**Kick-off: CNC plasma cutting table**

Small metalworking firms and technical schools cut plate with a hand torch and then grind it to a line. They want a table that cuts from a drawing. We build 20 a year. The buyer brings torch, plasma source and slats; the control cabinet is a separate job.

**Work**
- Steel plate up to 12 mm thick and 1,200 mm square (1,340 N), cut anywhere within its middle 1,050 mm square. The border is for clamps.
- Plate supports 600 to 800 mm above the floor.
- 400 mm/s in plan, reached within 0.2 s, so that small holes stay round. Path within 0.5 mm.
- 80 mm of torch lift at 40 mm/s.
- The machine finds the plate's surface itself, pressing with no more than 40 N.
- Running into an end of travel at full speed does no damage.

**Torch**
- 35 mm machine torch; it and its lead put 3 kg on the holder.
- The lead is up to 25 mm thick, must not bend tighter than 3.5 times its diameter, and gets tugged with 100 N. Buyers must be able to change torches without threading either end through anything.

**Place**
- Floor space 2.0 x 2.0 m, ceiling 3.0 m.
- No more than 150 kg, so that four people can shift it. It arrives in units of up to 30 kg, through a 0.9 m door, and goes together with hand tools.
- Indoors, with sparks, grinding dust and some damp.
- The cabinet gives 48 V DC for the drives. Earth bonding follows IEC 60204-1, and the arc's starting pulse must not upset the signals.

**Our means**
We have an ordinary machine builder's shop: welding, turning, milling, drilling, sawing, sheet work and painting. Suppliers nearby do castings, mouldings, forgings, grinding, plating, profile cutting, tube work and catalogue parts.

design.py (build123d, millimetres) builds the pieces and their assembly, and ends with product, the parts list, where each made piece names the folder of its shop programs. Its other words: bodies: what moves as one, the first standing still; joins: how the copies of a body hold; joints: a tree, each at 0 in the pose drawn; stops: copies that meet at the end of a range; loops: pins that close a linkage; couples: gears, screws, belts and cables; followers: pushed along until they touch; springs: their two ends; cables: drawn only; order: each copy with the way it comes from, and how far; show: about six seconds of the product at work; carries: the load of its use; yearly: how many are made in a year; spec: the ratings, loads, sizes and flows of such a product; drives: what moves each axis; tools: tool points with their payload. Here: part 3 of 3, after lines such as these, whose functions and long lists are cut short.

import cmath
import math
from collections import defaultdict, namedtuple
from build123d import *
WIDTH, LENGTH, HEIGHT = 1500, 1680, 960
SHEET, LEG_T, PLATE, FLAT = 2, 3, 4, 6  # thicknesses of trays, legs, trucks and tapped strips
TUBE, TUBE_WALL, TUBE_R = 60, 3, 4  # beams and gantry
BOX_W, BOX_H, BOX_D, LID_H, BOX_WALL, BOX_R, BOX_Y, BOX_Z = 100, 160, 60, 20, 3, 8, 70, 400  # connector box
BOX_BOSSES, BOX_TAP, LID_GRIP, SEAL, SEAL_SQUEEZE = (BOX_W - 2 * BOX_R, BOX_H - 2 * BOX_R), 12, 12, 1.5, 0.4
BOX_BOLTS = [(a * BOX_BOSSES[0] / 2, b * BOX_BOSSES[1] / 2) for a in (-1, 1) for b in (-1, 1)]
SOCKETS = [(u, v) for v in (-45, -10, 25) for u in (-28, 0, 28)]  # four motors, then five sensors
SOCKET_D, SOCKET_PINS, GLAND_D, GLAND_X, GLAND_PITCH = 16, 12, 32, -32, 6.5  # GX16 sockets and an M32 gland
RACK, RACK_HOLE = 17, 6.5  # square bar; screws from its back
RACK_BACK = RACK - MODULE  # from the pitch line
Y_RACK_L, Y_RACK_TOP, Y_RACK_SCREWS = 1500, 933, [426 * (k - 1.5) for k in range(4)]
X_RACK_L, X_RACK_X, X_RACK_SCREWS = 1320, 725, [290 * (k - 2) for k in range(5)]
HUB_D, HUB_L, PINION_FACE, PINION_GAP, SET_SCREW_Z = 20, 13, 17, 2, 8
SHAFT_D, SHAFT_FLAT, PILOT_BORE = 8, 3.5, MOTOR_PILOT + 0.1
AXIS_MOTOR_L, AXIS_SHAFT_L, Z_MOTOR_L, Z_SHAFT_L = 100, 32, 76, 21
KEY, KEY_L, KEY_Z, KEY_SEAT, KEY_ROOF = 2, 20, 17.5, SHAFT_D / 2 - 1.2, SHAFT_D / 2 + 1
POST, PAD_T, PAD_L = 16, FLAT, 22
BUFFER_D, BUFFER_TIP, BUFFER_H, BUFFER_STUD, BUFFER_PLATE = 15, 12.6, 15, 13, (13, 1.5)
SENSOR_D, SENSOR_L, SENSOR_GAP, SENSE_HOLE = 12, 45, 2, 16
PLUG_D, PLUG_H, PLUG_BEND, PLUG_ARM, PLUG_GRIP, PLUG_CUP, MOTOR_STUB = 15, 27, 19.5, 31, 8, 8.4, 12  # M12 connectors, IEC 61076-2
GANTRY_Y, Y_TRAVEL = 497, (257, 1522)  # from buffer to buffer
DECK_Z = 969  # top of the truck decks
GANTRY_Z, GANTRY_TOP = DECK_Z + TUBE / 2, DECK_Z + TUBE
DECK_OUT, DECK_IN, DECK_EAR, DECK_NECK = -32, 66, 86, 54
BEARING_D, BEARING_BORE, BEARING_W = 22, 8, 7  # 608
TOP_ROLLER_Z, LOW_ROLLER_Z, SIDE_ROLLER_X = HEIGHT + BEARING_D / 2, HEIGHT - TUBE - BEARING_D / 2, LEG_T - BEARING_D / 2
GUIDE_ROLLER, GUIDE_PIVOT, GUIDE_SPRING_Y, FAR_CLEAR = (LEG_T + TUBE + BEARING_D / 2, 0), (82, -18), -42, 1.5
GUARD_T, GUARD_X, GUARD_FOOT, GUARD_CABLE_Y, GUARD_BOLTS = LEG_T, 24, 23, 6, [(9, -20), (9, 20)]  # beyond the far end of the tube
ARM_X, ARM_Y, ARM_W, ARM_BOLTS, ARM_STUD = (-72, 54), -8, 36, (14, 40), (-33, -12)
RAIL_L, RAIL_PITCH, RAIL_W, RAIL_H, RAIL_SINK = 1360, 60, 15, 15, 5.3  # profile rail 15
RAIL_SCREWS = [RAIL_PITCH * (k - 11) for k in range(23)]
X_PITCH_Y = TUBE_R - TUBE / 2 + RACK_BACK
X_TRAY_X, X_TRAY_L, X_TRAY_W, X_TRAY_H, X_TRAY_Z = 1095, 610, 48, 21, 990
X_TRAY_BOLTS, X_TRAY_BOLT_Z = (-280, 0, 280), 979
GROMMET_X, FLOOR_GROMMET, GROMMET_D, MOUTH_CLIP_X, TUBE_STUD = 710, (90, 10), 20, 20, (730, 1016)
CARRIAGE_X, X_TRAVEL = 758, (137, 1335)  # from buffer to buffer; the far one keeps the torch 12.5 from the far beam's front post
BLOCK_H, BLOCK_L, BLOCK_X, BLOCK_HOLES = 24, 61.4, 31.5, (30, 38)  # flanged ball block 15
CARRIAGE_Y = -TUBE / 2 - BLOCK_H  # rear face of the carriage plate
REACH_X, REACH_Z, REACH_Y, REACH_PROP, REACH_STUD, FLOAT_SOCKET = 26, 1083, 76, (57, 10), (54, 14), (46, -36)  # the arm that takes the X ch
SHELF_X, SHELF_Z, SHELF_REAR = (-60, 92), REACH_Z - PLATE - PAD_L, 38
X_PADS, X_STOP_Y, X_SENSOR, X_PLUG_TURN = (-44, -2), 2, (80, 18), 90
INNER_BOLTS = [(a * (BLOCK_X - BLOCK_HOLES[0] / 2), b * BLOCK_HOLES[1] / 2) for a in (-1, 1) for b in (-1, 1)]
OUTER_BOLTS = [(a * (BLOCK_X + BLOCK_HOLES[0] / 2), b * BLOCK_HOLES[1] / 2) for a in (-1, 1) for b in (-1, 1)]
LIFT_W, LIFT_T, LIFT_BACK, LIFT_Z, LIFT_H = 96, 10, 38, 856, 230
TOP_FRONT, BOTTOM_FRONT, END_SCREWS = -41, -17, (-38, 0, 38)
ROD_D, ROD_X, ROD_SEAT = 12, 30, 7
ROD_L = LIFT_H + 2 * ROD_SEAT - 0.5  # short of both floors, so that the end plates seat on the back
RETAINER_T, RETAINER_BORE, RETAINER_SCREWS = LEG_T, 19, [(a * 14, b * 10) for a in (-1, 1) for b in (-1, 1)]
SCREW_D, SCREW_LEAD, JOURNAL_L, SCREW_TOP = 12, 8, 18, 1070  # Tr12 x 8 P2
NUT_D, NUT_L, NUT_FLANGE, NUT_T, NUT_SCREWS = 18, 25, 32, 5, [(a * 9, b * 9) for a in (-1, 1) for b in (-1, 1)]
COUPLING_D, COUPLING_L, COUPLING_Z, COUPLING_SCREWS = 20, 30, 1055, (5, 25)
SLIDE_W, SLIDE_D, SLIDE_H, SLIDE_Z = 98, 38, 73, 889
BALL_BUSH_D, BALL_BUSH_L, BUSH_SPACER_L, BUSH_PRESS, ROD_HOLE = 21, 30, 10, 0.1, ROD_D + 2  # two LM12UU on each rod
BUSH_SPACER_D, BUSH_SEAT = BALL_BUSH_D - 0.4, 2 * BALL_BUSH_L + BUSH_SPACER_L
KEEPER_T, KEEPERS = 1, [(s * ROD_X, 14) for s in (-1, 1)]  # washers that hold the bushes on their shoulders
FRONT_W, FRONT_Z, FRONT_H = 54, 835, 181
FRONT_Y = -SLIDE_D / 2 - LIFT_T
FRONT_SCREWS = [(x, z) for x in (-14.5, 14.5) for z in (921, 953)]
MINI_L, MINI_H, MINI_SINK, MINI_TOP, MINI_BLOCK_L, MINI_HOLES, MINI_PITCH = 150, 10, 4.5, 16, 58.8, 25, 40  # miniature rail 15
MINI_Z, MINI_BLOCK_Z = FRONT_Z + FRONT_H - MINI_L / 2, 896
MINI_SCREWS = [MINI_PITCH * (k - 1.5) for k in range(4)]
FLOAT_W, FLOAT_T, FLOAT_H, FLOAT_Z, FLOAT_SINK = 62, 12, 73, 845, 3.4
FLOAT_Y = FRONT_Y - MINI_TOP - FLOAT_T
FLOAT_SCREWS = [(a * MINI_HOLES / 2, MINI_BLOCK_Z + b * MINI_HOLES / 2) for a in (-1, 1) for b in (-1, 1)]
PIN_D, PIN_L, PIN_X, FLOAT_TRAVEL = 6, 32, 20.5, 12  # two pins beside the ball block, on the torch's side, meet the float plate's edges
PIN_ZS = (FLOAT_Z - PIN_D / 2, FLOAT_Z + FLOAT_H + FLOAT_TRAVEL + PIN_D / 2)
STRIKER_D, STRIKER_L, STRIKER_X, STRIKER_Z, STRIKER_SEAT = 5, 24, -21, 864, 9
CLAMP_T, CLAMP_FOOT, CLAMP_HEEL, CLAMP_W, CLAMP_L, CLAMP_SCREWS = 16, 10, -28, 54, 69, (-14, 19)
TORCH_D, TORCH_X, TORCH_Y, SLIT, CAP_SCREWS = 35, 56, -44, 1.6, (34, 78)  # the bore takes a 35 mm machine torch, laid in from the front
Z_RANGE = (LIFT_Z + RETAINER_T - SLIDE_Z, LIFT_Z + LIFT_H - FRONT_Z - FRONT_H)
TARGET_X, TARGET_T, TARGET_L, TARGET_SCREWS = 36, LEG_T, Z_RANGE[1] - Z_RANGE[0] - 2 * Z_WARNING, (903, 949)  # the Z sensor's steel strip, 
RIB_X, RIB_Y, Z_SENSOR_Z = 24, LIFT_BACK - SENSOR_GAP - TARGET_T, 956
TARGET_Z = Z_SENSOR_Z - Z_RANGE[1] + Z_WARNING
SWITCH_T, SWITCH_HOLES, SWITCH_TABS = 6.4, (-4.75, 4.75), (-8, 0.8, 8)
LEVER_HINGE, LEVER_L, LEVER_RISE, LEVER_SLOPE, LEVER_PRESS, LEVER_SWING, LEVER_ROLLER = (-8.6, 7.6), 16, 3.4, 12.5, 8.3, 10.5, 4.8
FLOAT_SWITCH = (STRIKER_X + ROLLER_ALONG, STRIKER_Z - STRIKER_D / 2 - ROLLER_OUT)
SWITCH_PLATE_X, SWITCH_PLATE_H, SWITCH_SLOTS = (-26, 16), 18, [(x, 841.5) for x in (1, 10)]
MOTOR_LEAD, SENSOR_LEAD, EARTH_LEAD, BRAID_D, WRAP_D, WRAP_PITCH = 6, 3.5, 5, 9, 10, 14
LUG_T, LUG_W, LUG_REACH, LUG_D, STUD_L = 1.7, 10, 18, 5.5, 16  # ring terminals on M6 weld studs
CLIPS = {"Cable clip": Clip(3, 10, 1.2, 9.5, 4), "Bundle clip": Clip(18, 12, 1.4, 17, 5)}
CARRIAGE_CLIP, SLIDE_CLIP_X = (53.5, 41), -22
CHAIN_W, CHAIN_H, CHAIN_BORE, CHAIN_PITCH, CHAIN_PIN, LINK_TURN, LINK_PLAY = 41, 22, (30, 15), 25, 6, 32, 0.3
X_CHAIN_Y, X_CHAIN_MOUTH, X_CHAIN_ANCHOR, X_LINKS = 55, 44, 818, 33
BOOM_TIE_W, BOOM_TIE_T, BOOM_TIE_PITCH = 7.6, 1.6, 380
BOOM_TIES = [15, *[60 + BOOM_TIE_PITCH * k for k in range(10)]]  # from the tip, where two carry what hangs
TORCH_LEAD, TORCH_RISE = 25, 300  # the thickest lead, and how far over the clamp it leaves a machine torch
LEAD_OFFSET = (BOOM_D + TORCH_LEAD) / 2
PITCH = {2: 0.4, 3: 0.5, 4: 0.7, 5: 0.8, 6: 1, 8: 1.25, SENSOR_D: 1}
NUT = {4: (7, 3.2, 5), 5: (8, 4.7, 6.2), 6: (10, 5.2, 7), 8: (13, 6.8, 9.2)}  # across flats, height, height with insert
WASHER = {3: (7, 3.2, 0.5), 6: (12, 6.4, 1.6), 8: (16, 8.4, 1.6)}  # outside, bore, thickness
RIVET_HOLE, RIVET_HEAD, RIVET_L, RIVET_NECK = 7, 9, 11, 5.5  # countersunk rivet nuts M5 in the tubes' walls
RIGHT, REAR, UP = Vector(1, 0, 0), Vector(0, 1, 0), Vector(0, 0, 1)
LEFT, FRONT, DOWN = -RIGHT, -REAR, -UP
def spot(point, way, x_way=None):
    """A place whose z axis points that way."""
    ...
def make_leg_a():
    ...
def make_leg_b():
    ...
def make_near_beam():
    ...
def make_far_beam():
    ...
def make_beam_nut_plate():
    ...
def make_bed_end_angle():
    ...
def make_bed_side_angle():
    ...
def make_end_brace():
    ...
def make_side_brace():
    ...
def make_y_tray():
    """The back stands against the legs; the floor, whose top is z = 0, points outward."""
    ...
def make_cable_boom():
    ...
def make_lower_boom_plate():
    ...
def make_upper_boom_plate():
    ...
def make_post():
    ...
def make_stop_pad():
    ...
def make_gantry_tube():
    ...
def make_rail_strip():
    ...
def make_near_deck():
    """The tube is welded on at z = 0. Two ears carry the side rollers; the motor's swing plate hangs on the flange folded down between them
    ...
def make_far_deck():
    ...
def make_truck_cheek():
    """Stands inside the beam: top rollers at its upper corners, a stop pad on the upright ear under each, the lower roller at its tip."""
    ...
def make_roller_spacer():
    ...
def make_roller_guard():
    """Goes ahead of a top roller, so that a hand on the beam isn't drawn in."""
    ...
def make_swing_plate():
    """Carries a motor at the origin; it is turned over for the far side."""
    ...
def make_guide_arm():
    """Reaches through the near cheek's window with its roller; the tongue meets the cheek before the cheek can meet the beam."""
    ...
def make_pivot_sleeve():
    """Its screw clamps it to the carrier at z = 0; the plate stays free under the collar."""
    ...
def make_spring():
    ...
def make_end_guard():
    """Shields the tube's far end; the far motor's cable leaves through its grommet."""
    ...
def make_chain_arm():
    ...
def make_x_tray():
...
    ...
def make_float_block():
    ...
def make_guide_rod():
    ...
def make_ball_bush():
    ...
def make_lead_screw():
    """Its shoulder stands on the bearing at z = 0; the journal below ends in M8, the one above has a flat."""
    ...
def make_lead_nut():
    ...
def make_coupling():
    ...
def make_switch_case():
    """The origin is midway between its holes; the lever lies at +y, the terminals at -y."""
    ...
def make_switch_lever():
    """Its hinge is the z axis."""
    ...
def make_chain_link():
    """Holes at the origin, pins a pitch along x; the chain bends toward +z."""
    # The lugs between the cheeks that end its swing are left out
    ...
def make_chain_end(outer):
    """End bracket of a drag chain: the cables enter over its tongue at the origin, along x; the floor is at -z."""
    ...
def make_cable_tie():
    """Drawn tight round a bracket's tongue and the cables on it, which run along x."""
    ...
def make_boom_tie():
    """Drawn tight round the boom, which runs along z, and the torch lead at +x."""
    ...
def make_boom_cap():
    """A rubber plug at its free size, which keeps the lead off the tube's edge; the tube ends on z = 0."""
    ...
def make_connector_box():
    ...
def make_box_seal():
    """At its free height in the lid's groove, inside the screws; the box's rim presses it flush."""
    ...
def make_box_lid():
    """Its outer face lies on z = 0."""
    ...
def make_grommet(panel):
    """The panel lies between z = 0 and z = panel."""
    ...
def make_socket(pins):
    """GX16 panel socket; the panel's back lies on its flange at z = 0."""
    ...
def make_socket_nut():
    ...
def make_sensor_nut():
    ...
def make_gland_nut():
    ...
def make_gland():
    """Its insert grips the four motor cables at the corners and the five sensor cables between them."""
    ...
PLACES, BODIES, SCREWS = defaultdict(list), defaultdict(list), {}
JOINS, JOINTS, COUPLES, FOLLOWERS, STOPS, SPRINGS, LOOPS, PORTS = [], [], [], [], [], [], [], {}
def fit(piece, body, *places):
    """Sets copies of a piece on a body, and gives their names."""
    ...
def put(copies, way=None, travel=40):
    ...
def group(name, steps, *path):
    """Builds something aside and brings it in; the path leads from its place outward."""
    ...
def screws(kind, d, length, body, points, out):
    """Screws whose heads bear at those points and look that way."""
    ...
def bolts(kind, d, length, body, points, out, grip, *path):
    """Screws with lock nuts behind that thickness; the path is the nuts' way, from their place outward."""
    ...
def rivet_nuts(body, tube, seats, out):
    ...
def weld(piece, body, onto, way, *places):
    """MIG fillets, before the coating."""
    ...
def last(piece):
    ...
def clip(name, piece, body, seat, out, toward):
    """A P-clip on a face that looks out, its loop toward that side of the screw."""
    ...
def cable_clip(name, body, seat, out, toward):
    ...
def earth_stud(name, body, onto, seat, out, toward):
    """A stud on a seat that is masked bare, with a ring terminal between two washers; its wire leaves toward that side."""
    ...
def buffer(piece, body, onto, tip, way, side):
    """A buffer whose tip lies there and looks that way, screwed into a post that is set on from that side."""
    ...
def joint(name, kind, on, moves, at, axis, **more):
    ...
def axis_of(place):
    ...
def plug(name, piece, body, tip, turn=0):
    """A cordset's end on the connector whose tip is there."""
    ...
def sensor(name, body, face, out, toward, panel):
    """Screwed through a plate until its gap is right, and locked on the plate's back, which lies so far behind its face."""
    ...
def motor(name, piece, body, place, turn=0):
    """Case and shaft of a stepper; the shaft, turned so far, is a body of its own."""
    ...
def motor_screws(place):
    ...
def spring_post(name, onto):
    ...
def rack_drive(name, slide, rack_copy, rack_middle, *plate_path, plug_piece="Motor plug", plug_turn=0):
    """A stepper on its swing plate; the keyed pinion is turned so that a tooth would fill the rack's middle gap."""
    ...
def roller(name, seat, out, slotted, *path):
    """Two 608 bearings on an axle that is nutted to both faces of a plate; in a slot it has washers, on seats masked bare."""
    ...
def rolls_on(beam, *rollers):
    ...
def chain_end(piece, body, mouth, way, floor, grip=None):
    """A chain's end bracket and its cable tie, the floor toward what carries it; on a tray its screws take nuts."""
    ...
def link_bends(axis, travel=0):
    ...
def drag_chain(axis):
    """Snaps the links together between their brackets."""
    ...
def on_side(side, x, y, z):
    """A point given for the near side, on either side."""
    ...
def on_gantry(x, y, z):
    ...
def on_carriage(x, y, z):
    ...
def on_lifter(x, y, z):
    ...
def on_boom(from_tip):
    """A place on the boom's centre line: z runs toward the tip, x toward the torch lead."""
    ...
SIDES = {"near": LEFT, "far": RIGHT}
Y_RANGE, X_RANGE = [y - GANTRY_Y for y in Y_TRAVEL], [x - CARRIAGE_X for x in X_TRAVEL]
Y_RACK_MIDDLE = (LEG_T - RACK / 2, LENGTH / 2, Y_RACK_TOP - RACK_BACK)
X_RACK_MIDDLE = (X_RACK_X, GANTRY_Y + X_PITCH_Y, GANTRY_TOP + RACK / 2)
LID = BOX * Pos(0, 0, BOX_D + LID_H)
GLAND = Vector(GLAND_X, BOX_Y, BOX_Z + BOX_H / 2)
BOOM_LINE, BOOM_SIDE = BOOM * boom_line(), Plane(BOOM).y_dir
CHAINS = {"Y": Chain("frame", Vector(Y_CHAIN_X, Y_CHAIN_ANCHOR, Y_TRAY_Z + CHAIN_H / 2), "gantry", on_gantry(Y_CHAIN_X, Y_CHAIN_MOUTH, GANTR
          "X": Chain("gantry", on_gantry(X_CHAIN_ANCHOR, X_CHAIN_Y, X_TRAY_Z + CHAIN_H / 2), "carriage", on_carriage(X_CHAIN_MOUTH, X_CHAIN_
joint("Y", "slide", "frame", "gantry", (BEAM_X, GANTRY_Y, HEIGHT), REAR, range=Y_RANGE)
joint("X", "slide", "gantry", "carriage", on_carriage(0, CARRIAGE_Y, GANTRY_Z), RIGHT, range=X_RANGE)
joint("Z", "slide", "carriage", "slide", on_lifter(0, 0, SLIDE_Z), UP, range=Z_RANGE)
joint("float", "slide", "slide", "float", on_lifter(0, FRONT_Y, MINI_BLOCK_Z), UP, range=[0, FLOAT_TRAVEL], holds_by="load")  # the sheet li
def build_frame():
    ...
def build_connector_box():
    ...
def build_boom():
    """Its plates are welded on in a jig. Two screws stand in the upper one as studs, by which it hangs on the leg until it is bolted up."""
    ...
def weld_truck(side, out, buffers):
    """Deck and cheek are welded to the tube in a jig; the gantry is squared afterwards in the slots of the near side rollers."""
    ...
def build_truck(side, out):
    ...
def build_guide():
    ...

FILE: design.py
def build_gantry():
    at = on_gantry
    tube = fit("Gantry tube", "gantry", Pos(at(WIDTH / 2, 0, GANTRY_Z)))
    bench = put(tube) + weld_truck("near", LEFT, ["Buffer-1", "Buffer-2"]) + weld_truck("far", RIGHT, ["Buffer-3", "Buffer-4"])
    bench += weld("Post", "gantry", *tube, DOWN, spot(at(*GUIDE_PIVOT, DECK_Z - POST / 2), DOWN))
    for x, pad, way in zip(X_TRAVEL, X_PADS, (RIGHT, LEFT)):
        bench += buffer("Post", "gantry", *tube, at(x + pad, X_STOP_Y, GANTRY_TOP + POST / 2) - way * PAD_T / 2, way, UP)
    rack_seats = [at(X_RACK_X + x, X_PITCH_Y - RACK_BACK + RACK_HOLE, GANTRY_TOP) for x in X_RACK_SCREWS]
    arm_seats, tray_seats = [at(x, ARM_Y, GANTRY_TOP) for x in ARM_BOLTS], [at(X_TRAY_X + x, TUBE / 2, X_TRAY_BOLT_Z) for x in X_TRAY_BOLTS]
    bench += earth_stud("tube stud", "gantry", *tube, at(TUBE_STUD[0], TUBE / 2, TUBE_STUD[1]), REAR, RIGHT)
    bench += rivet_nuts("gantry", *tube, rack_seats + arm_seats, UP) + rivet_nuts("gantry", *tube, tray_seats, REAR)
    bench += put(fit("Rail strip", "gantry", Pos(at(WIDTH / 2, TUBE_WALL + (FLAT - TUBE) / 2, GANTRY_Z))), LEFT, WIDTH)
    blocks = fit("X block", "carriage", *[spot(on_carriage(BLOCK_X * way.X, -TUBE / 2, GANTRY_Z), FRONT, way) for way in (LEFT, RIGHT)])
    bench += put(fit("X rail", "gantry", spot(at(WIDTH / 2, -TUBE / 2, GANTRY_Z), FRONT)) + blocks, FRONT)
    for way in (RIGHT, LEFT):  # the blocks come on their rail, and are slid away from each half of its screws
        heads = [at(WIDTH / 2 + x, RAIL_SINK - RAIL_H - TUBE / 2, GANTRY_Z) for x in RAIL_SCREWS if (x < 0) == (way == RIGHT)]
        bench += [{**step, "aside": dict.fromkeys(blocks, way * 150)} for step in screws("Cap", 4, 20, "gantry", heads, FRONT)]
    bench += put(fit("X rack", "gantry", spot(X_RACK_MIDDLE, REAR)), UP)
    bench += screws("Button", 5, 30, "gantry", [p + UP * RACK for p in rack_seats], UP)
    bench += put(fit("Grommet", "gantry", spot(at(GROMMET_X, TUBE / 2, GANTRY_Z), FRONT)), REAR)
    bench += put(fit("Grommet", "gantry", *[Pos(on_side(side, *at(*FLOOR_GROMMET, DECK_Z))) for side in SIDES]), DOWN)
    bundle = CLIPS["Bundle clip"]  # it holds the cables clear of the mouth's edges
    seat = at(MOUTH_CLIP_X, TUBE / 2, GANTRY_Z + bundle.reach)
    bench += put(clip("mouth clip", "Bundle clip", "gantry", seat + FRONT * TUBE_WALL, FRONT, DOWN), LEFT)
    bench += bolts("Button", 5, 16, "gantry", [seat], REAR, TUBE_WALL + clip_legs(bundle), FRONT * 12, LEFT * 40)
    bench += put(fit("X tray", "gantry", Pos(at(X_TRAY_X, TUBE / 2, X_TRAY_Z))), REAR)
    bench += screws("Button", 5, 16, "gantry", [p + REAR * SHEET for p in tray_seats], REAR)
    bench += chain_end("Chain end with pins", "gantry", CHAINS["X"].anchor, RIGHT, DOWN, SHEET)
    bench += build_truck("near", LEFT) + build_truck("far", RIGHT)
    bench += put(fit("End guard", "gantry", Pos(at(WIDTH, 0, DECK_Z))), RIGHT) + screws("Button", 4, 8, "gantry", [at(WIDTH + x, y, DECK_Z + GUARD_T) for x, y in GUARD_BOLTS], UP)
    bench += put(fit("Grommet", "gantry", spot(at(WIDTH + GUARD_X, GUARD_CABLE_Y, GANTRY_Z), LEFT)), RIGHT)
    arm = put(fit("Chain arm", "gantry", Pos(at(0, ARM_Y, GANTRY_TOP)))) + earth_stud("arm stud", "gantry", "Chain arm-1", at(*ARM_STUD, GANTRY_TOP), DOWN, FRONT)
    arm += chain_end("Chain end", "gantry", CHAINS["Y"].mouth, REAR, UP)
    bench += group("chain arm", arm, UP * 40) + screws("Cap", 5, 16, "gantry", [p + UP * PLATE for p in arm_seats], UP)
    steps = group("gantry", bench, UP * 150)
    for k, (side, out) in enumerate(SIDES.items()):
        steps += roller(f"{side} lower roller", on_side(side, DECK_IN, GANTRY_Y, LOW_ROLLER_Z), out, True, out * 20, DOWN * 60)
        rolls_on(f"{side.title()} beam-1", f"{side} lower roller")
        steps += rack_drive(f"{side} Y", "Y", f"Y rack-{k + 1}", on_side(side, *Y_RACK_MIDDLE), out * 40)
    return steps + build_guide()


def build_lifter():
    """The bench-built unit: frame, rods, block, screw and motor."""
    at, top, block_top = on_lifter, LIFT_Z + LIFT_H, SLIDE_Z + SLIDE_H
    bottom = fit("Lifter bottom", "carriage", Pos(at(0, 0, LIFT_Z)))
    seat = Pos(at(0, 0, LIFT_Z - BEARING_W))
    steps = put(bottom) + put(fit("Bearing inner ring", "Z motor", seat) + fit("Bearing outer ring", "carriage", seat), UP)
    steps += put(fit("Bearing retainer", "carriage", Pos(at(0, 0, LIFT_Z))), UP) + screws("Countersunk", 3, 10, "carriage", [at(x, y, LIFT_Z + RETAINER_T) for x, y in RETAINER_SCREWS], UP)
    lead_screw = fit("Lead screw", "Z motor", Pos(at(0, 0, LIFT_Z)))
    steps += put(lead_screw, UP) + put(fit("Lock nut M8", "Z motor", spot(seat.position, DOWN)), DOWN)
    steps += put(fit("Guide rod", "carriage", *[Pos(at(s * ROD_X, 0, LIFT_Z - ROD_SEAT)) for s in (-1, 1)]), UP)
    block = fit("Slide block", "slide", Pos(at(0, 0, SLIDE_Z)))
    bench, floor = put(block), block_top - BUSH_SEAT
    for piece, z in (("Ball bush", floor), ("Bush spacer", floor + BALL_BUSH_L), ("Ball bush", block_top - BALL_BUSH_L)):
        pair = fit(piece, "slide", *[Pos(at(s * ROD_X, 0, z)) for s in (-1, 1)])
        JOINS.extend([bush, *block, "press"] for bush in pair if piece == "Ball bush")
        bench += put(pair, UP, SLIDE_H)
    nut = fit("Lead nut", "slide", Pos(at(0, 0, block_top)))
    COUPLES.append({"follows": "Z motor", "drive": "Z", "ratio": 360 / SCREW_LEAD, "between": lead_screw + nut, "unit": True})
    bench += put(fit("Sensor target", "slide", Pos(at(TARGET_X, RIB_Y, TARGET_Z))), REAR)
    bench += screws("Countersunk", 3, 10, "slide", [at(TARGET_X, RIB_Y + TARGET_T, z) for z in TARGET_SCREWS], REAR)
    bench += put(fit("Keeper washer", "slide", *[Pos(at(x, y, block_top)) for x, y in KEEPERS]), UP)
    bench += screws("Button", 4, 12, "slide", [at(x, y, block_top + KEEPER_T) for x, y in KEEPERS], UP)
    steps += group("slide block", bench + put(nut, UP) + screws("Cap", 3, 16, "slide", [at(x, y, block_top + NUT_T) for x, y in NUT_SCREWS], UP), UP * LIFT_H)
    steps += put(fit("Coupling", "Z motor", Pos(at(0, 0, COUPLING_Z))), UP) + put(fit("Lifter top", "carriage", Pos(at(0, 0, top))), UP)
    flange = spot(at(0, 0, top + LIFT_T), DOWN)
    steps += put(motor("Z motor", "Z motor", "carriage", flange, 180), UP) + screws("Cap", 5, 14, "carriage", motor_screws(flange), UP)
    steps += screws("Set", 4, 6, "Z motor", [at(0, SHAFT_FLAT + 6, COUPLING_Z + z) for z in COUPLING_SCREWS], REAR)
    steps += put(fit("Lifter back", "carriage", Pos(at(0, LIFT_BACK, LIFT_Z))), REAR)
    for z, out in ((top + LIFT_T, UP), (LIFT_Z - LIFT_T, DOWN)):
        steps += screws("Countersunk", 4, 20, "carriage", [at(x, LIFT_BACK + LIFT_T / 2, z) for x in END_SCREWS], out)
    STOPS.extend([{"joint": "Z", "at": Z_RANGE[0], "between": [*block, "Bearing retainer-1"]}, {"joint": "Z", "at": Z_RANGE[1], "between": ["Slide plate-1", "Lifter top-1"]}])
    return (steps + sensor("Z sensor", "carriage", at(TARGET_X, LIFT_BACK, Z_SENSOR_Z), REAR, DOWN, LIFT_T)
            + plug("Z motor", "Motor plug", "carriage", flange * motor_stub(Z_MOTOR_L) * Pos(0, 0, MOTOR_STUB)))

def build_carriage():
    at = on_carriage
    plate, shelf = fit("Carriage plate", "carriage", Pos(at(0, CARRIAGE_Y, GANTRY_Z))), fit("Motor shelf", "carriage", Pos(at(0, 0, SHELF_Z)))
    JOINS.append([*shelf, *plate, "weld"])  # MIG, from below
    weldment = put(shelf) + spring_post("X", *shelf) + weld("Stop pad", "carriage", *shelf, UP, spot(at(*REACH_PROP, SHELF_Z + PAD_L / 2), UP, REAR))  # one more pad props the arm
    for x, end, rubber in zip(X_PADS, X_RANGE, ("Buffer-5", "Buffer-6")):
        weldment += weld("Stop pad", "carriage", *shelf, DOWN, spot(at(x, X_STOP_Y, SHELF_Z - PLATE - PAD_L / 2), UP, REAR))
        STOPS.append({"joint": "X", "at": end, "between": [last("Stop pad"), rubber]})
    bench = put(plate) + group("motor shelf", weldment, REAR * 140) + earth_stud("carriage stud", "carriage", *plate, at(*REACH_STUD, REACH_Z), UP, LEFT)
    bench += chain_end("Chain end", "carriage", CHAINS["X"].mouth, RIGHT, DOWN)
    socket = spot(at(*FLOAT_SOCKET, REACH_Z), UP, REAR)
    bench += put(fit("Float socket", "carriage", socket), UP, 20) + plug("float switch", "Sensor plug", "carriage", socket * Pos(0, 0, MOTOR_STUB))
    for name, way in (("left clip", LEFT), ("right clip", RIGHT)):
        bench += cable_clip(name, "carriage", at(CARRIAGE_CLIP[0] * way.X, CARRIAGE_Y - PLATE, GANTRY_Z + CARRIAGE_CLIP[1]), FRONT, way)
    steps = group("carriage plate", bench, UP * 100) + screws("Countersunk", 5, 12, "carriage", [at(x, CARRIAGE_Y - PLATE, GANTRY_Z + z) for x, z in OUTER_BOLTS], FRONT)
    steps += rack_drive("X", "X", "X rack-1", X_RACK_MIDDLE, UP * 5, LEFT * 160, plug_piece="X motor plug", plug_turn=X_PLUG_TURN)
    steps += sensor("X sensor", "carriage", at(*X_SENSOR, GANTRY_TOP + SENSOR_GAP), UP, FRONT, SHELF_Z - GANTRY_TOP - SENSOR_GAP)
    return steps + group("lifter", build_lifter(), FRONT * 80) + screws("Cap", 5, 20, "carriage", [on_lifter(x, LIFT_BACK, GANTRY_Z + z) for x, z in INNER_BOLTS], FRONT)


def build_float_switch(striker):
    at, face = on_lifter, FRONT_Y - PLATE
    centre = at(FLOAT_SWITCH[0], face - SWITCH_T / 2, FLOAT_SWITCH[1])
    place = spot(centre, REAR, LEFT)
    hinge = place * Pos(*LEVER_HINGE) * Rot(0, 0, LEVER_SLOPE - LEVER_PRESS)
    bench = put(fit("Switch plate", "slide", Pos(at(0, FRONT_Y, FRONT_Z)))) + put(fit("Switch case", "slide", place) + fit("Switch lever", "float switch", hinge), FRONT, 12)
    bench += screws("Cap", 2, 10, "slide", [centre + Vector(u, -SWITCH_T / 2) for u in SWITCH_HOLES], FRONT)
    joint("float switch", "hinge", "slide", "float switch", hinge.position, FRONT, range=[-LEVER_PRESS, LEVER_SWING - LEVER_PRESS])
    FOLLOWERS.append({"joint": "float switch", "between": ["Switch lever-1", striker], "toward": -1})
    PORTS["switch tabs"] = ("slide", (place * Pos(SWITCH_TABS[0], -8)).position, (1, 0, 0.5))
    seats = [at(x, face, z) for x, z in SWITCH_SLOTS]
    return (group("float switch", bench, FRONT * 40) + put(fit("Washer M3", "slide", *[spot(p, FRONT) for p in seats]), FRONT, 10)
            + screws("Cap", 3, 12, "slide", [p + FRONT * WASHER[3][2] for p in seats], FRONT))


def build_torch_holder():
    at = on_lifter
    plate = fit("Slide plate", "slide", Pos(at(0, FRONT_Y, FRONT_Z)))
    pins = fit("Stop pin", "slide", *[spot(at(PIN_X, FRONT_Y + LIFT_T, z), REAR, way) for z, way in zip(PIN_ZS, (LEFT, RIGHT))])
    bench = put(plate) + put(pins, FRONT) + put(fit("Float rail", "slide", spot(at(0, FRONT_Y, MINI_Z), FRONT, UP)), FRONT)
    bench += screws("Cap", 3, 12, "slide", [at(0, FRONT_Y - MINI_H + MINI_SINK, MINI_Z + z) for z in MINI_SCREWS], FRONT)
    bench += cable_clip("slide clip", "slide", at(SLIDE_CLIP_X, FRONT_Y + LIFT_T / 2, FRONT_Z), DOWN, FRONT)
    steps = group("slide plate", bench, FRONT * 40) + screws("Countersunk", 4, 25, "slide", [at(x, FRONT_Y, z) for x, z in FRONT_SCREWS], FRONT)
    float_plate = fit("Float plate", "float", Pos(at(0, FLOAT_Y, FLOAT_Z)))
    striker = fit("Striker pin", "float", spot(at(STRIKER_X, FLOAT_Y + FLOAT_T - STRIKER_SEAT, STRIKER_Z), FRONT, LEFT))
    JOINS.extend([*([pin, *plate, "press"] for pin in pins), [*striker, *float_plate, "press"]])
    STOPS.extend({"joint": "float", "at": z, "between": [*float_plate, pin]} for z, pin in zip((0, FLOAT_TRAVEL), pins))
    steps += put(fit("Float block", "float", spot(at(0, FRONT_Y, MINI_BLOCK_Z), FRONT, UP)), DOWN, 100) + build_float_switch(*striker)
    steps += group("float plate", put(float_plate) + put(striker, REAR), FRONT * 40) + screws("Cap", 3, 12, "float", [at(x, FLOAT_Y + FLOAT_SINK, z) for x, z in FLOAT_SCREWS], FRONT)
    middle = FLOAT_Z + CLAMP_T / 2
    steps += put(fit("Torch clamp", "float", Pos(at(0, FLOAT_Y, FLOAT_Z))), FRONT) + screws("Cap", 5, 20, "float", [at(x, FLOAT_Y - CLAMP_FOOT, middle) for x in CLAMP_SCREWS], FRONT)
    steps += put(fit("Clamp cap", "float", Pos(at(0, FLOAT_Y, FLOAT_Z))), FRONT)
    return steps + screws("Cap", 4, 35, "float", [at(x, FLOAT_Y - CLAMP_L, middle) for x in CAP_SCREWS], FRONT)


ORDER = build_frame() + build_connector_box() + build_boom() + build_gantry() + build_carriage() + build_torch_holder() + drag_chain("Y") + drag_chain("X")


def with_chains(*moves):
    show, here, drawn = [], dict.fromkeys(("X", "Y", "Z", "float"), 0), {**link_bends("Y"), **link_bends("X")}
    for move, seconds in moves:
        there = {**here, **move}
        count = max(1, *(math.ceil(abs(there[axis] - here[axis]) / (CHAIN_PITCH / 2)) for axis in CHAINS))
        for k in range(1, count + 1):
            pose = {name: here[name] + (there[name] - here[name]) * k / count for name in here}
            links = {name: bent - drawn[name] for axis in CHAINS for name, bent in link_bends(axis, pose[axis]).items()}
            show.append({"move": {**pose, **links}, "seconds": seconds / count, "steady": count > 1})
        here = there
    return show


# ======================================================================== cables

CABLES = []


def cable(d, stations, finish="black rubber"):
    CABLES.append({"d": d, "finish": finish, "through": [[body, Vector(point), Vector(way).normalized()] for body, point, way in stations]})


def lane(stations, u, v, across=None):
    """The same way, moved u across and v out of its plane; without across it is a level one."""
    sides = [across or UP.cross(Vector(way)).normalized() for _, _, way in stations]
    return [(body, Vector(point) + side * u + Vector(way).normalized().cross(side) * v, way) for (body, point, way), side in zip(stations, sides)]


def clipped(name, way):
    body, point, width = PORTS[name]
    return [(body, point + way * s * width / 2, way) for s in (-1, 1)]


def leaving(name):
    body, point, way = PORTS[name]
    return [(body, point, -way)]


def lay_cables():
    gantry = lambda *stations: [("gantry", on_gantry(*point), way) for point, way in stations]
    carriage = lambda *stations: [("carriage", on_carriage(*point), way) for point, way in stations]
    tray = [("frame", (-28, -16, 662), UP), ("frame", (-27, 25, 714), (0, 0.95, 0.3)), ("frame", (-24, 120, 724), REAR), ("frame", (-30, 390, 695), REAR), ("frame", (-32, 860, 695), REAR)]
    to_gantry = lambda u, v: lane(tray, 1.3 * u, v, RIGHT) + lane(PORTS["Y chain"], u, v, RIGHT)
    into_tube = gantry(((-43, -50, 1011), RIGHT), ((-21, -24, 1003), (0.25, 1, 0))) + clipped("mouth clip", RIGHT)
    out_of_tube = gantry(((GROMMET_X - 28, 0, GANTRY_Z), RIGHT), ((GROMMET_X, 28, GANTRY_Z), REAR), ((GROMMET_X + 27, X_CHAIN_Y, GANTRY_Z), RIGHT))

    bow = [(-74, -30, 1014), (-64, -62, 1007), (-58, -83, 991), (-59, -87, 972), (-61, -72, 948), (-68, -50, 921)]
    bow = Spline(*[on_gantry(*p) for p in bow], PORTS["near Y motor"][1], tangents=(FRONT, LEFT))
    turns = round(bow.length / WRAP_PITCH)
    along_bow = lambda *places: [("gantry", bow @ (k / turns), bow % (k / turns)) for k in places]
    for k in range(turns):
        cable(WRAP_D, along_bow(k + 0.1, k + 1), "#6b655e plastic")

    def through_floor(side):
        hole = on_side(side, *FLOOR_GROMMET, DECK_Z)
        return gantry((hole + (-20, 0, 24), RIGHT), (hole + UP * 6, DOWN), (hole + DOWN * 3, DOWN), (on_side(side, 107, 5, 950), -SIDES[side]))

    # Lane in the chains, place in the round bundle, hole in the gland, and its own way after it leaves the others
    leads = {
        "near Y motor": ((-11.25, -4), None, (1, 1), along_bow(*range(turns))),
        "far Y motor": ((11.25, -4), (0, -6.2), (1, -1), gantry(*[((WIDTH + x, GUARD_CABLE_Y, GANTRY_Z), RIGHT) for x in (-TUBE, GUARD_X + 6)])),
        "X motor": ((3.75, -4), (3.1, -1), (-1, 1), carriage(((6, 56, 1108), (-0.7, 0, 0.7)), ((-16, 52, 1140), UP), ((8, 53, 1162), RIGHT))),
        "Z motor": ((-3.75, -4), (-3.1, -1), (-1, -1), carriage(((11, 32, 1099), FRONT), ((21, -8, 1098), FRONT), ((10, -42, 1110), (-0.45, -0.65, 0.6)))),
        "near Y sensor": ((7.5, 3.5), (-1.8, 6.9), (1, 0), through_floor("near")),
        "far Y sensor": ((12, 3.5), (1.8, 6.9), (0, 0), through_floor("far")),
        "X sensor": ((3, 3.5), (3.8, 3.9), (0, 1), carriage(((8, 36, 1089), FRONT), ((34, -4, 1087), (1, -0.7, 0)), ((66, -26, 1087), RIGHT))),
        "Z sensor": ((-1.5, 3.5), (0, 3), (-1, 0), carriage(((12, 36, 1086), FRONT), ((32, -8, 1086), (1, -0.7, 0)), ((63, -48, 1088), FRONT), ((63, -65, 1071), DOWN)) + clipped("right clip", DOWN)
                     + carriage(((54, -62, 985), DOWN), ((54, -62, 930), DOWN), ((45, -37, 900), (-0.35, 1, 0)))),
        "float switch": ((-6, 3.5), (-3.8, 3.9), (0, -1), carriage(((17, 36, 1095), FRONT), ((32, 20, 1104), (1, -0.5, 0.2))))}
    for socket, (name, (place, core, hole, tail)) in zip(SOCKETS, leads.items()):
        gland = GLAND + Vector(*hole) * GLAND_PITCH
        way = [("frame", (LID * Pos(*socket, -BOX_WALL - SOCKET_PINS)).position, RIGHT), *[("frame", gland + UP * z, UP) for z in (-12, 40)], *to_gantry(*place)]
        if core:
            way += lane(into_tube, *core)
        if " Y " not in name:
            way += lane(out_of_tube, *core) + lane(PORTS["X chain"], *place, REAR)
        cable(MOTOR_LEAD if "motor" in name else SENSOR_LEAD, way + tail + [PORTS[name]])
    cable(BRAID_D, [*leads["Z motor"][-1][-2:], PORTS["Z motor"]])  # a sleeve guards the Z motor's cable where it rises free
    cable(SENSOR_LEAD, carriage(((*FLOAT_SOCKET, REACH_Z - PLUG_GRIP), DOWN), ((32, -44, 1063), LEFT), ((-20, -50, 1067), LEFT), ((-62, -50, 1067), LEFT), ((-72, -56, 1060), (0, -0.8, -0.6)))
          + clipped("left clip", DOWN) + carriage(((-53, -62, 985), DOWN), ((-53, -62, 925), DOWN), ((-62, -104, 836), (0, -1, -0.3)))  # hangs clear of the near truck and beam, and slack at the lowest Z
          + clipped("slide clip", RIGHT) + [PORTS["switch tabs"]])
    earth = (-11.5, 3.5)
    cable(EARTH_LEAD, leaving("leg stud") + to_gantry(*earth) + gantry(((-54, -50, 1024), RIGHT)) + [PORTS["arm stud"]])
    cable(EARTH_LEAD, leaving("tube stud") + lane(PORTS["X chain"], *earth, REAR) + carriage(((16, 29, 1089), FRONT)) + [PORTS["carriage stud"]])

    # The torch lead comes with the user's torch; its bow is the slack for the corners of the travel
    tied = [on_boom(s) * Pos(LEAD_OFFSET, 0) for s in (*range(BOOM_TIES[-1], 0, -BOOM_TIE_PITCH // 4), BOOM_TIES[0])]
    over_clamp = lambda y, z: on_lifter(TORCH_X, FLOAT_Y + TORCH_Y + y, FLOAT_Z + z)
    slack = [("gantry", over_clamp(600, 780), DOWN), ("carriage", over_clamp(290, 490), (0, -1, -0.1))]
    cable(TORCH_LEAD, [("frame", place.position, axis_of(place)) for place in tied] + slack + [("float", over_clamp(0, z), DOWN) for z in (TORCH_RISE, 0)])


lay_cables()


def copies(piece, shape=None):
    shape = shape or make_screw(*SCREWS[piece])
    return [place * shape for place in PLACES[piece]]


if __name__ == "__main__":
    assembly = Compound(children=[
        *copies("Leg A", make_leg_a()),  # Leg A
        *copies("Leg B", make_leg_b()),  # Leg B
        *copies("Gantry tube", make_gantry_tube()),  # Gantry tube
        *copies("Near deck", make_near_deck()),  # Near deck
        *copies("Far deck", make_far_deck()),  # Far deck
        *copies("Truck cheek", make_truck_cheek()),  # Truck cheek
        *copies("Chain arm", make_chain_arm()),  # Chain arm
        *copies("Carriage plate", make_carriage_plate()),  # Carriage plate
        *copies("Motor shelf", make_motor_shelf()),  # Motor shelf
        *copies("Near beam", make_near_beam()),  # Near beam
        *copies("Far beam", make_far_beam()),  # Far beam
        *copies("Beam nut plate", make_beam_nut_plate()),  # Beam nut plate
        *copies("Bed end angle", make_bed_end_angle()),  # Bed end angle
        *copies("Bed side angle", make_bed_side_angle()),  # Bed side angle
        *copies("End brace", make_end_brace()),  # End brace
        *copies("Side brace", make_side_brace()),  # Side brace
        *copies("Y tray", make_y_tray()),  # Y tray
        *copies("X tray", make_x_tray()),  # X tray
        *copies("Connector box", make_connector_box()),  # Connector box
        *copies("End guard", make_end_guard()),  # End guard
        *copies("Rail strip", make_rail_strip()),  # Rail strip
        *copies("Bearing retainer", make_bearing_retainer()),  # Bearing retainer
        *copies("Y rack", make_y_rack()),  # Y rack
        *copies("X rack", make_x_rack()),  # X rack
        *copies("Pinion", make_pinion()),  # Pinion
        *copies("Roller spacer", make_roller_spacer()),  # Roller spacer
        *copies("Lifter back", make_lifter_back()),  # Lifter back
        *copies("Lifter top", make_lifter_top()),  # Lifter top
        *copies("Lifter bottom", make_lifter_bottom()),  # Lifter bottom
        *copies("Slide plate", make_slide_plate()),  # Slide plate
        *copies("Float plate", make_float_plate()),  # Float plate
        *copies("Torch clamp", make_torch_clamp()),  # Torch clamp
        *copies("Clamp cap", make_clamp_cap()),  # Clamp cap
        *copies("Slide block", make_slide_block()),  # Slide block
        *copies("Post", make_post()),  # Post
        *copies("Beam post", make_post()),  # Beam post
        *copies("Stop pad", make_stop_pad()),  # Stop pad
        *copies("Roller guard", make_roller_guard()),  # Roller guard
        *copies("Swing plate", make_swing_plate()),  # Swing plate
        *copies("Guide arm", make_guide_arm()),  # Guide arm
        *copies("Pivot sleeve", make_pivot_sleeve()),  # Pivot sleeve
        *copies("Spring", make_spring()),  # Spring
        *copies("Bush spacer", make_bush_spacer()),  # Bush spacer
        *copies("Sensor target", make_sensor_target()),  # Sensor target
        *copies("Switch plate", make_switch_plate()),  # Switch plate
        *copies("Cable boom", make_cable_boom()),  # Cable boom
        *copies("Lower boom plate", make_lower_boom_plate()),  # Lower boom plate
        *copies("Upper boom plate", make_upper_boom_plate()),  # Upper boom plate
        *copies("Axis motor case", make_motor_case(AXIS_MOTOR_L)),  # Axis motor case
        *copies("Axis motor shaft", make_axis_motor_shaft()),  # Axis motor shaft
        *copies("Key", make_key()),  # Key
        *copies("Z motor case", make_motor_case(Z_MOTOR_L)),  # Z motor case
        *copies("Z motor shaft", make_z_motor_shaft()),  # Z motor shaft
        *copies("X rail", make_x_rail()),  # X rail
        *copies("X block", make_x_block()),  # X block
        *copies("Float rail", make_float_rail()),  # Float rail
        *copies("Float block", make_float_block()),  # Float block
        *copies("Guide rod", make_guide_rod()),  # Guide rod
        *copies("Ball bush", make_ball_bush()),  # Ball bush
        *copies("Lead screw", make_lead_screw()),  # Lead screw
        *copies("Lead nut", make_lead_nut()),  # Lead nut
        *copies("Coupling", make_coupling()),  # Coupling
        *copies("Switch case", make_switch_case()),  # Switch case
        *copies("Switch lever", make_switch_lever()),  # Switch lever
        *copies("Sensor", make_sensor()),  # Sensor
        *copies("Sensor nut", make_sensor_nut()),  # Sensor nut
        *copies("Sensor plug", make_plug()),  # Sensor plug
        *copies("Motor plug", make_plug()),  # Motor plug
        *copies("X motor plug", make_plug(X_PLUG_TURN)),  # X motor plug
        *copies("Float socket", make_float_socket()),  # Float socket
        *copies("Buffer", make_buffer()),  # Buffer
        *copies("Buffer stud", make_buffer_stud()),  # Buffer stud
        *copies("Earth stud", make_earth_stud()),  # Earth stud
        *copies("Ring terminal", make_ring_terminal()),  # Ring terminal
        *copies("Box lid", make_box_lid()),  # Box lid
        *copies("Box seal", make_box_seal()),  # Box seal
        *copies("Chain end", make_chain_end(outer=True)),  # Chain end
        *copies("Chain end with pins", make_chain_end(outer=False)),  # Chain end with pins
        *copies("Chain link", make_chain_link()),  # Chain link
        *copies("Cable tie", make_cable_tie()),  # Cable tie
        *copies("Boom tie", make_boom_tie()),  # Boom tie
        *copies("Boom cap", make_boom_cap()),  # Boom cap
        *copies("Grommet", make_grommet(TUBE_WALL)),  # Grommet
        *copies("Motor socket", make_socket(5)),  # Motor socket
        *copies("Signal socket", make_socket(4)),  # Signal socket
        *copies("Socket nut", make_socket_nut()),  # Socket nut
        *copies("Gland", make_gland()),  # Gland
        *copies("Gland nut", make_gland_nut()),  # Gland nut
        *copies("Bearing inner ring", make_bearing_inner_ring()),  # Bearing inner ring
        *copies("Bearing outer ring", make_bearing_outer_ring()),  # Bearing outer ring
        *copies("Button screw M4x12"),  # Button screw M4x12
        *copies("Button screw M4x8"),  # Button screw M4x8
        *copies("Button screw M5x16"),  # Button screw M5x16
        *copies("Button screw M5x30"),  # Button screw M5x30
        *copies("Cap screw M2x10"),  # Cap screw M2x10
        *copies("Cap screw M3x12"),  # Cap screw M3x12
        *copies("Cap screw M3x16"),  # Cap screw M3x16
        *copies("Cap screw M4x14"),  # Cap screw M4x14
        *copies("Cap screw M4x20"),  # Cap screw M4x20
        *copies("Cap screw M4x35"),  # Cap screw M4x35
        *copies("Cap screw M5x10"),  # Cap screw M5x10
        *copies("Cap screw M5x14"),  # Cap screw M5x14
        *copies("Cap screw M5x16"),  # Cap screw M5x16
        *copies("Cap screw M5x20"),  # Cap screw M5x20
        *copies("Cap screw M6x16"),  # Cap screw M6x16
        *copies("Cap screw M6x20"),  # Cap screw M6x20
        *copies("Cap screw M6x25"),  # Cap screw M6x25
        *copies("Cap screw M8x20"),  # Cap screw M8x20
        *copies("Cap screw M8x40"),  # Cap screw M8x40
        *copies("Cap screw M8x50"),  # Cap screw M8x50
        *copies("Countersunk screw M3x10"),  # Countersunk screw M3x10
        *copies("Countersunk screw M4x12"),  # Countersunk screw M4x12
        *copies("Countersunk screw M4x20"),  # Countersunk screw M4x20
        *copies("Countersunk screw M4x25"),  # Countersunk screw M4x25
        *copies("Countersunk screw M4x8"),  # Countersunk screw M4x8
        *copies("Countersunk screw M5x12"),  # Countersunk screw M5x12
        *copies("Lock nut M4", make_nut(4, locking=True)),  # Lock nut M4
        *copies("Lock nut M5", make_nut(5, locking=True)),  # Lock nut M5
        *copies("Lock nut M6", make_nut(6, locking=True)),  # Lock nut M6
        *copies("Lock nut M8", make_nut(8, locking=True)),  # Lock nut M8
        *copies("Nut M8", make_nut(8)),  # Nut M8
        *copies("Set screw M4x6"),  # Set screw M4x6
        *copies("Stop pin", make_spring_pin(PIN_D, PIN_L)),  # Stop pin
        *copies("Striker pin", make_spring_pin(STRIKER_D, STRIKER_L)),  # Striker pin
        *copies("Rivet nut", make_rivet_nut()),  # Rivet nut
        *copies("Cable clip", make_clip(CLIPS["Cable clip"])),  # Cable clip
        *copies("Bundle clip", make_clip(CLIPS["Bundle clip"])),  # Bundle clip
        *copies("Keeper washer", make_keeper_washer()),  # Keeper washer
        *copies("Shim", make_shim()),  # Shim
        *copies("Washer M3", make_washer(3)),  # Washer M3
        *copies("Washer M6", make_washer(6)),  # Washer M6
        *copies("Washer M8", make_washer(8)),  # Washer M8
    ])


def bought(name, material, finish, grams, *threads, **more):
    return {"bought": name, "material": material, "finish": finish, "grams": grams, **({"threads": threads} if threads else {}), **more}


def thread(d, start, end, male=False, pitch=None):
    return {"male": male, "d": d, "pitch": pitch or PITCH[d], "from": start, "to": end}


STEEL, ALUMINIUM, ACETAL = "mild steel S235", "aluminium 6061-T6", "acetal (POM)"
GREEN, BLACK = "#0b7a32 paint", "black paint"
MADE = [(STEEL, GREEN, ["Leg A", "Leg B", "Gantry tube", "Near deck", "Far deck", "Truck cheek", "Chain arm", "Carriage plate", "Motor shelf", "Post", "Stop pad", "Swing plate", "Roller guard"]),
        (STEEL, BLACK, ["Near beam", "Far beam", "Beam nut plate", "Bed end angle", "Bed side angle", "End brace", "Side brace", "Y tray", "X tray"]),
        (STEEL, "#86cfc0 paint", ["End guard"]),
        (STEEL, "zinc steel", ["Rail strip", "Guide arm", "Bearing retainer", "Sensor target", "Switch plate"]),
        ("free-cutting steel 11SMnPb30", "zinc steel", ["Roller spacer", "Pivot sleeve", "Bush spacer"]),
        ("spring steel", "zinc steel", ["Spring"]),
        (ALUMINIUM, "aluminium", ["Lifter back", "Lifter top", "Lifter bottom", "Slide plate", "Float plate", "Torch clamp", "Clamp cap"]),
        (ACETAL, "white plastic", ["Slide block"]),
        (STEEL, BLACK, ["Cable boom", "Lower boom plate", "Upper boom plate"])]
STANDARD = {"Cap": "ISO4762", "Button": "ISO7380", "Countersunk": "ISO10642", "Set": "ISO4026"}
AXIS_MOTOR = "NEMA 23 stepper motor, 56 x 100, keyed shaft 8 x 32, M12 T connector, 2.5 N m, 3 A"
Z_MOTOR = "NEMA 23 stepper motor, 56 x 76, D shaft 8, M12 T connector, 1.9 N m, 2.8 A"
X_GUIDE = f"profile rail 15, {RAIL_L} long, with two flanged carriages, 11.4 kN"
FLOAT_GUIDE = "miniature profile rail 15, 150 long, with long carriage, 6.37 kN"
LEAD_SCREW = "lead screw Tr12 x 8 P2 with machined ends and flanged bronze nut"
BUFFER = "rubber foot with stud 15 x 15, M4 x 13, 9 kg"
BOX_LID = "lid with foam seal for die-cast box 160 x 100 x 80, drilled to order"
MOTOR_PLUG = "shielded cordset end M12 T, 4 contacts, angled, 63 V, 12 A"
CORNERS = [(a, b) for a in (-0.5, 0.5) for b in (-0.5, 0.5)]
CUT_Z, PIERCE_Z, TOUCH_Z = -18.4, -15.2, -20  # 1.6 and 4.8 above the sheet, and on it
HOLE_R = 90

product = {
    "name": "CNC plasma cutting table",
    "yearly": 20,
    "pieces": {
        **{piece: {"folder": piece.lower().replace(" ", "_"), "material": material, "finish": finish} for material, finish, pieces in MADE for piece in pieces},
        "Beam post": {"folder": "post", "material": STEEL, "finish": BLACK},
        **{name: {"bought": f"{STANDARD[kind]} M{d}x{length}", "finish": "blackened steel" if kind == "Cap" and d < 6 else "zinc steel"} for name, (kind, d, length) in SCREWS.items()},
        **{f"Lock nut M{d}": {"bought": f"ISO10511 M{d}"} for d in NUT},
        "Nut M8": {"bought": "ISO4032 M8"},
        **{f"Washer M{d}": {"bought": f"ISO7089 M{d}"} for d in WASHER},
        "Shim": bought("shim ring 8 x 14 x 1, steel, DIN 988", "steel strip, cold rolled", "steel", 0.8),
        "Key": bought("parallel key DIN6885 A 2 x 2 x 20, steel C45", "steel C45", "steel", 0.6),
        "Stop pin": bought("slotted spring pin ISO 8752 6 x 32, heavy duty, 26.04 kN", "spring steel", "blackened steel", 4.2),
        "Striker pin": bought("slotted spring pin ISO 8752 5 x 24, heavy duty, 17.54 kN", "spring steel", "blackened steel", 2.2),
        "Rivet nut": bought("blind rivet nut M5, countersunk head, sheet 1.5-4, steel", "zinc steel", "zinc steel", 1.6, thread(5, (0, 0, -RIVET_NECK), (0, 0, -RIVET_L))),
        "Cable clip": bought("nylon P-clip 3 mm, 10 wide, M4, black", "PA6", "black plastic", 0.5, flexible=True),
        "Bundle clip": bought("nylon P-clip 18 mm, 12 wide, M5, black", "PA6", "black plastic", 1.8, flexible=True),
        "Cable tie": bought("cable tie 3.6 x 150, black nylon, 180 N", "pa66", "black plastic", 0.7, flexible=True),
        "Boom tie": bought("cable tie 7.6 x 300, black nylon, 540 N", "pa66", "black plastic", 4.27),
        "Boom cap": bought("push-in rubber end plug for round tube 40 x 2", "rubber", "black rubber", 15),
        "Buffer stud": bought(BUFFER, "zinc steel", "zinc steel", 2.64, thread(4, (0, 0, 0), (0, 0, BUFFER_STUD), male=True)),
        "Buffer": bought(BUFFER, "rubber", "black rubber", 2.43),
        "Earth stud": bought("weld stud M6 x 16, ISO 13918 PT, steel 4.8, copper plated", STEEL, "copper plated steel", 3, thread(6, (0, 0, 2), (0, 0, STUD_L), male=True)),
        "Ring terminal": bought("bare ring terminal 6 mm2, M6", "copper, tinned", "tin", 2.1),
        "Y rack": bought(f"stock rack module 1.5, 17 x 17, C45, {Y_RACK_L} long, drilled to order", "steel C45", "steel", 3060),
        "X rack": bought(f"stock rack module 1.5, 17 x 17, C45, {X_RACK_L} long, drilled to order", "steel C45", "steel", 2690),
        "Pinion": bought("stock hub pinion module 1.5, 17 teeth, C45, hardened flanks, bore 8 H7 with keyway and M4 hole", "steel C45", "steel", 85,
                         thread(4, (0, HUB_D / 2, SET_SCREW_Z), (0, KEY_ROOF, SET_SCREW_Z))),
        "Keeper washer": bought("large or penny washer ISO7093 M4, 12 x 1, zinc steel", "mild steel", "zinc steel", 0.8),
        "Bearing inner ring": {"bought": "BEARING 608"},
        "Bearing outer ring": {"bought": "BEARING 608"},
        "Axis motor case": bought(AXIS_MOTOR, "laminated steel", BLACK, 1360),
        "Axis motor shaft": bought(AXIS_MOTOR, "stainless steel 303", "ground steel", 45),
        "Z motor case": bought(Z_MOTOR, "laminated steel", BLACK, 1015),
        "Z motor shaft": bought(Z_MOTOR, "stainless steel 303", "ground steel", 35),
        "X rail": bought(X_GUIDE, "bearing steel", "ground steel", 1960),
        "X block": bought(X_GUIDE, "bearing steel", "ground steel", 170,
                          *[thread(5, (a * BLOCK_HOLES[0], b * BLOCK_HOLES[1], BLOCK_H), (a * BLOCK_HOLES[0], b * BLOCK_HOLES[1], BLOCK_H - 8.9)) for a, b in CORNERS]),
        "Float rail": bought(FLOAT_GUIDE, "bearing steel", "ground steel", 159),
        "Float block": bought(FLOAT_GUIDE, "bearing steel", "ground steel", 92,
                              *[thread(3, (a * MINI_HOLES, b * MINI_HOLES, MINI_TOP), (a * MINI_HOLES, b * MINI_HOLES, MINI_TOP - 4)) for a, b in CORNERS]),
        "Guide rod": bought(f"hardened ground shaft 12 h6, {ROD_L} long, 60 HRC", "hardened shaft steel", "chrome", 216),
        "Ball bush": bought("linear ball bush 12 x 21 x 30, standard, 410 N", "bearing steel", "ground steel", 32),
        "Lead screw": bought(LEAD_SCREW, "steel C45", "steel", 150, thread(8, (0, 0, -BEARING_W + 1), (0, 0, -JOURNAL_L), male=True)),
        "Lead nut": bought(LEAD_SCREW, "phosphor bronze", "brass", 55),
        "Coupling": bought("flexible beam coupling 20 x 30, bores 8 and 8, 2 N m", ALUMINIUM, "aluminium", 20, *[thread(4, (0, COUPLING_D / 2, z), (0, SHAFT_D / 2, z)) for z in COUPLING_SCREWS]),
        "Switch case": bought("roller lever microswitch 20 x 10, 5 A", "pbt", "black plastic", 1.6),
        "Switch lever": bought("roller lever microswitch 20 x 10, 5 A", "stainless steel 301", "stainless steel", 0.25),

        "Sensor": bought("inductive sensor M12 x 1, flush, range 4 mm, PNP NO, 10 to 30 V, M12 A connector", "brass", "nickel", 22, thread(SENSOR_D, (0, 0, 0), (0, 0, SENSOR_L), male=True)),
        "Sensor nut": bought("thin panel nut M12x1, hexagon 17, 4 thick, brass", "brass", "nickel", 4.95, thread(SENSOR_D, (0, 0, 0), (0, 0, 4))),
        **{piece: bought(name, "TPU", "black plastic", 14, thread(SENSOR_D, (0, 0, 0), (0, 0, PLUG_GRIP)))
           for piece, name in (("Motor plug", MOTOR_PLUG), ("X motor plug", MOTOR_PLUG + ", key turned"), ("Sensor plug", "shielded cordset end M12 A, 3 contacts, angled, 250 V, 4 A"))},
        "Float socket": bought("panel connector M12 A, 3 pins, with lead, 250 V, 4 A", "brass", "nickel", 12, thread(SENSOR_D, (0, 0, -PLUG_GRIP), (0, 0, MOTOR_STUB), male=True)),
        "Chain link": bought("link of drag chain 15 x 30, R45, with shelf", "PA6-GF30", "black plastic", 10),
        "Chain end": bought("end bracket with holes for drag chain 15 x 30", "PA6-GF30", "black plastic", 15),
        "Chain end with pins": bought("end bracket with pins for drag chain 15 x 30", "PA6-GF30", "black plastic", 15),
        "Connector box": bought("die-cast box 160 x 100 x 80, IP66, drilled to order", "aluminium A380", BLACK, 470,
                                *[thread(4, (u, v, z), (u, v, abs(z - BOX_TAP))) for u, v in BOX_BOLTS for z in (0, BOX_D)]),
        "Box lid": bought(BOX_LID, "aluminium A380", BLACK, 210),
        "Box seal": bought(BOX_LID, "foam", "black rubber", 1),
        "Grommet": bought("push-in rubber grommet with tapered lip, hole 20, bore 15, wall 3", "rubber", "black rubber", 2.2),
        "Motor socket": bought("GX16 panel socket, 5 pins, 125 V, 5 A", "zinc", "nickel", 12, thread(SOCKET_D, (0, 0, 0), (0, 0, 11.5), True, 1)),
        "Signal socket": bought("GX16 panel socket, 4 pins, 125 V, 5 A", "zinc", "nickel", 12, thread(SOCKET_D, (0, 0, 0), (0, 0, 11.5), True, 1)),
        "Socket nut": bought("panel nut M16 x 1", "brass", "nickel", 1.4, thread(SOCKET_D, (0, 0, 0), (0, 0, 2), pitch=1)),
        "Gland": bought("cable gland M32 x 1.5 with nine-hole insert", "PA6", "black plastic", 35, thread(GLAND_D, (0, 0, 0), (0, 0, -10), True, 1.5)),
        "Gland nut": bought("gland locknut M32 x 1.5", "PA6", "black plastic", 5, thread(GLAND_D, (0, 0, 0), (0, 0, 7), pitch=1.5)),
    },
    "bodies": dict(BODIES),
    "joins": JOINS,
    "joints": JOINTS,
    "stops": STOPS,
    "couples": COUPLES,
    "followers": FOLLOWERS,
    "springs": SPRINGS,
    "loops": LOOPS,
    # A pinion gives 196 N at holding torque; 75 N is what the motor's bearings take for good.
    # The Z driver is set to 1.1 A, or 0.75 N m: a stall then pushes 340 N, and three quarters of it are left at 300 rpm.
    # That is a quarter of the thrust bearing's static rating; on the torch it puts 500 of 598 N on a ball bush and 30 of 58 N m on the float's block.
    # Without current the motor's detent, 0.07 N m, holds the 0.03 that slide and torch put on the screw.
    "drives": [{"joint": "Y", "by": ["Axis motor case-1", "Axis motor shaft-1"], "rated": 150, "peak": 390, "speed": 400},
               {"joint": "X", "by": ["Axis motor case-3", "Axis motor shaft-3"], "rated": 75, "peak": 195, "speed": 400},
               {"joint": "Z", "by": ["Z motor case-1", "Z motor shaft-1"], "rated": 250, "peak": 340, "speed": 40}],
    "tools": [{"on": "Torch clamp-1", "at": on_lifter(TORCH_X, FLOAT_Y + TORCH_Y, FLOAT_Z), "payload_kg": 3}],
    # The sheet lies on a loose slat bed, which is no part of the bare machine and passes its weight to the angles
    "carries": [{"on": ["Bed end angle-1", "Bed end angle-2", "Bed side angle-1", "Bed side angle-2"], "newtons": 1340}],
    # Supply, from a cabinet of its own that is left out: 48 V fused at 10 A for four chopper drivers of 4.2 A peak, and 24 V fused at 0.5 A for the sensors.
    # Near Y, far Y and X motors (3 A) and Z motor (1.1 A): each its own driver, 5-pin socket (5 A) and shielded cordset 4 x 0.5 mm2 with a T-coded plug.
    # A stall or open winding at either Y driver stops both; the sprung guide roller and the far rollers' clearance let one side lag 18 mm meanwhile.
    # Two Y sensors, X sensor and Z sensor: on over the travel, off near both ends or with a broken wire. Float switch: COM and NO, held closed until the torch lifts.
    # Each has an isolated input, a 4-pin socket and a shielded cordset 3 x 0.14 mm2 with an A-coded plug. Cordsets are drawn in by their cut ends.
    # The cabinet's stop button drops the contactor of the 48 V rail and the torch relay. There are no brakes, encoders or fans.
    # Earth: the cabinet's conductor ends on the leg's lower stud; 6 mm2 leads run from its upper stud to the gantry, and from the gantry to the carriage.
    # The seats of the studs, the chain arm, the lifter, the box and the frame's bolts are masked bare; the acetal block insulates the torch holder.
    # Torch: current and air come from the user's plasma source by the torch's own lead, over the boom and apart from all these cables; the work lead clamps to the sheet.
    "cables": CABLES,
    "order": ORDER,
    "show": with_chains(({"X": HOLE_R}, 0.3),
                        ({"Z": TOUCH_Z}, 0.6),
                        ({"Z": TOUCH_Z - 4, "float": 4}, 0.15),
                        ({"Z": TOUCH_Z, "float": 0}, 0.15),
                        ({"Z": PIERCE_Z}, 0.15),
                        ({"Z": CUT_Z}, 0.1),
                        *[({"X": HOLE_R * math.cos(k * math.pi / 8), "Y": HOLE_R * math.sin(k * math.pi / 8)}, 0.1) for k in range(1, 17)],
                        ({"X": 285, "Y": -222, "Z": -6}, 0.6),
                        ({"Z": CUT_Z}, 0.35),
                        ({"X": -330}, 1.6),
                        ({"Y": 415}, 1.6),
                        ({"X": 0, "Y": 0, "Z": 30}, 1.4)),
    "spec": {"grams": 120000,
             "volts": 48,
             "loads": [{"on": "Cable boom-1", "newtons": 100, "way": DOWN, "at": BOOM_LINE @ 0}]},  # a tug on the torch lead
}
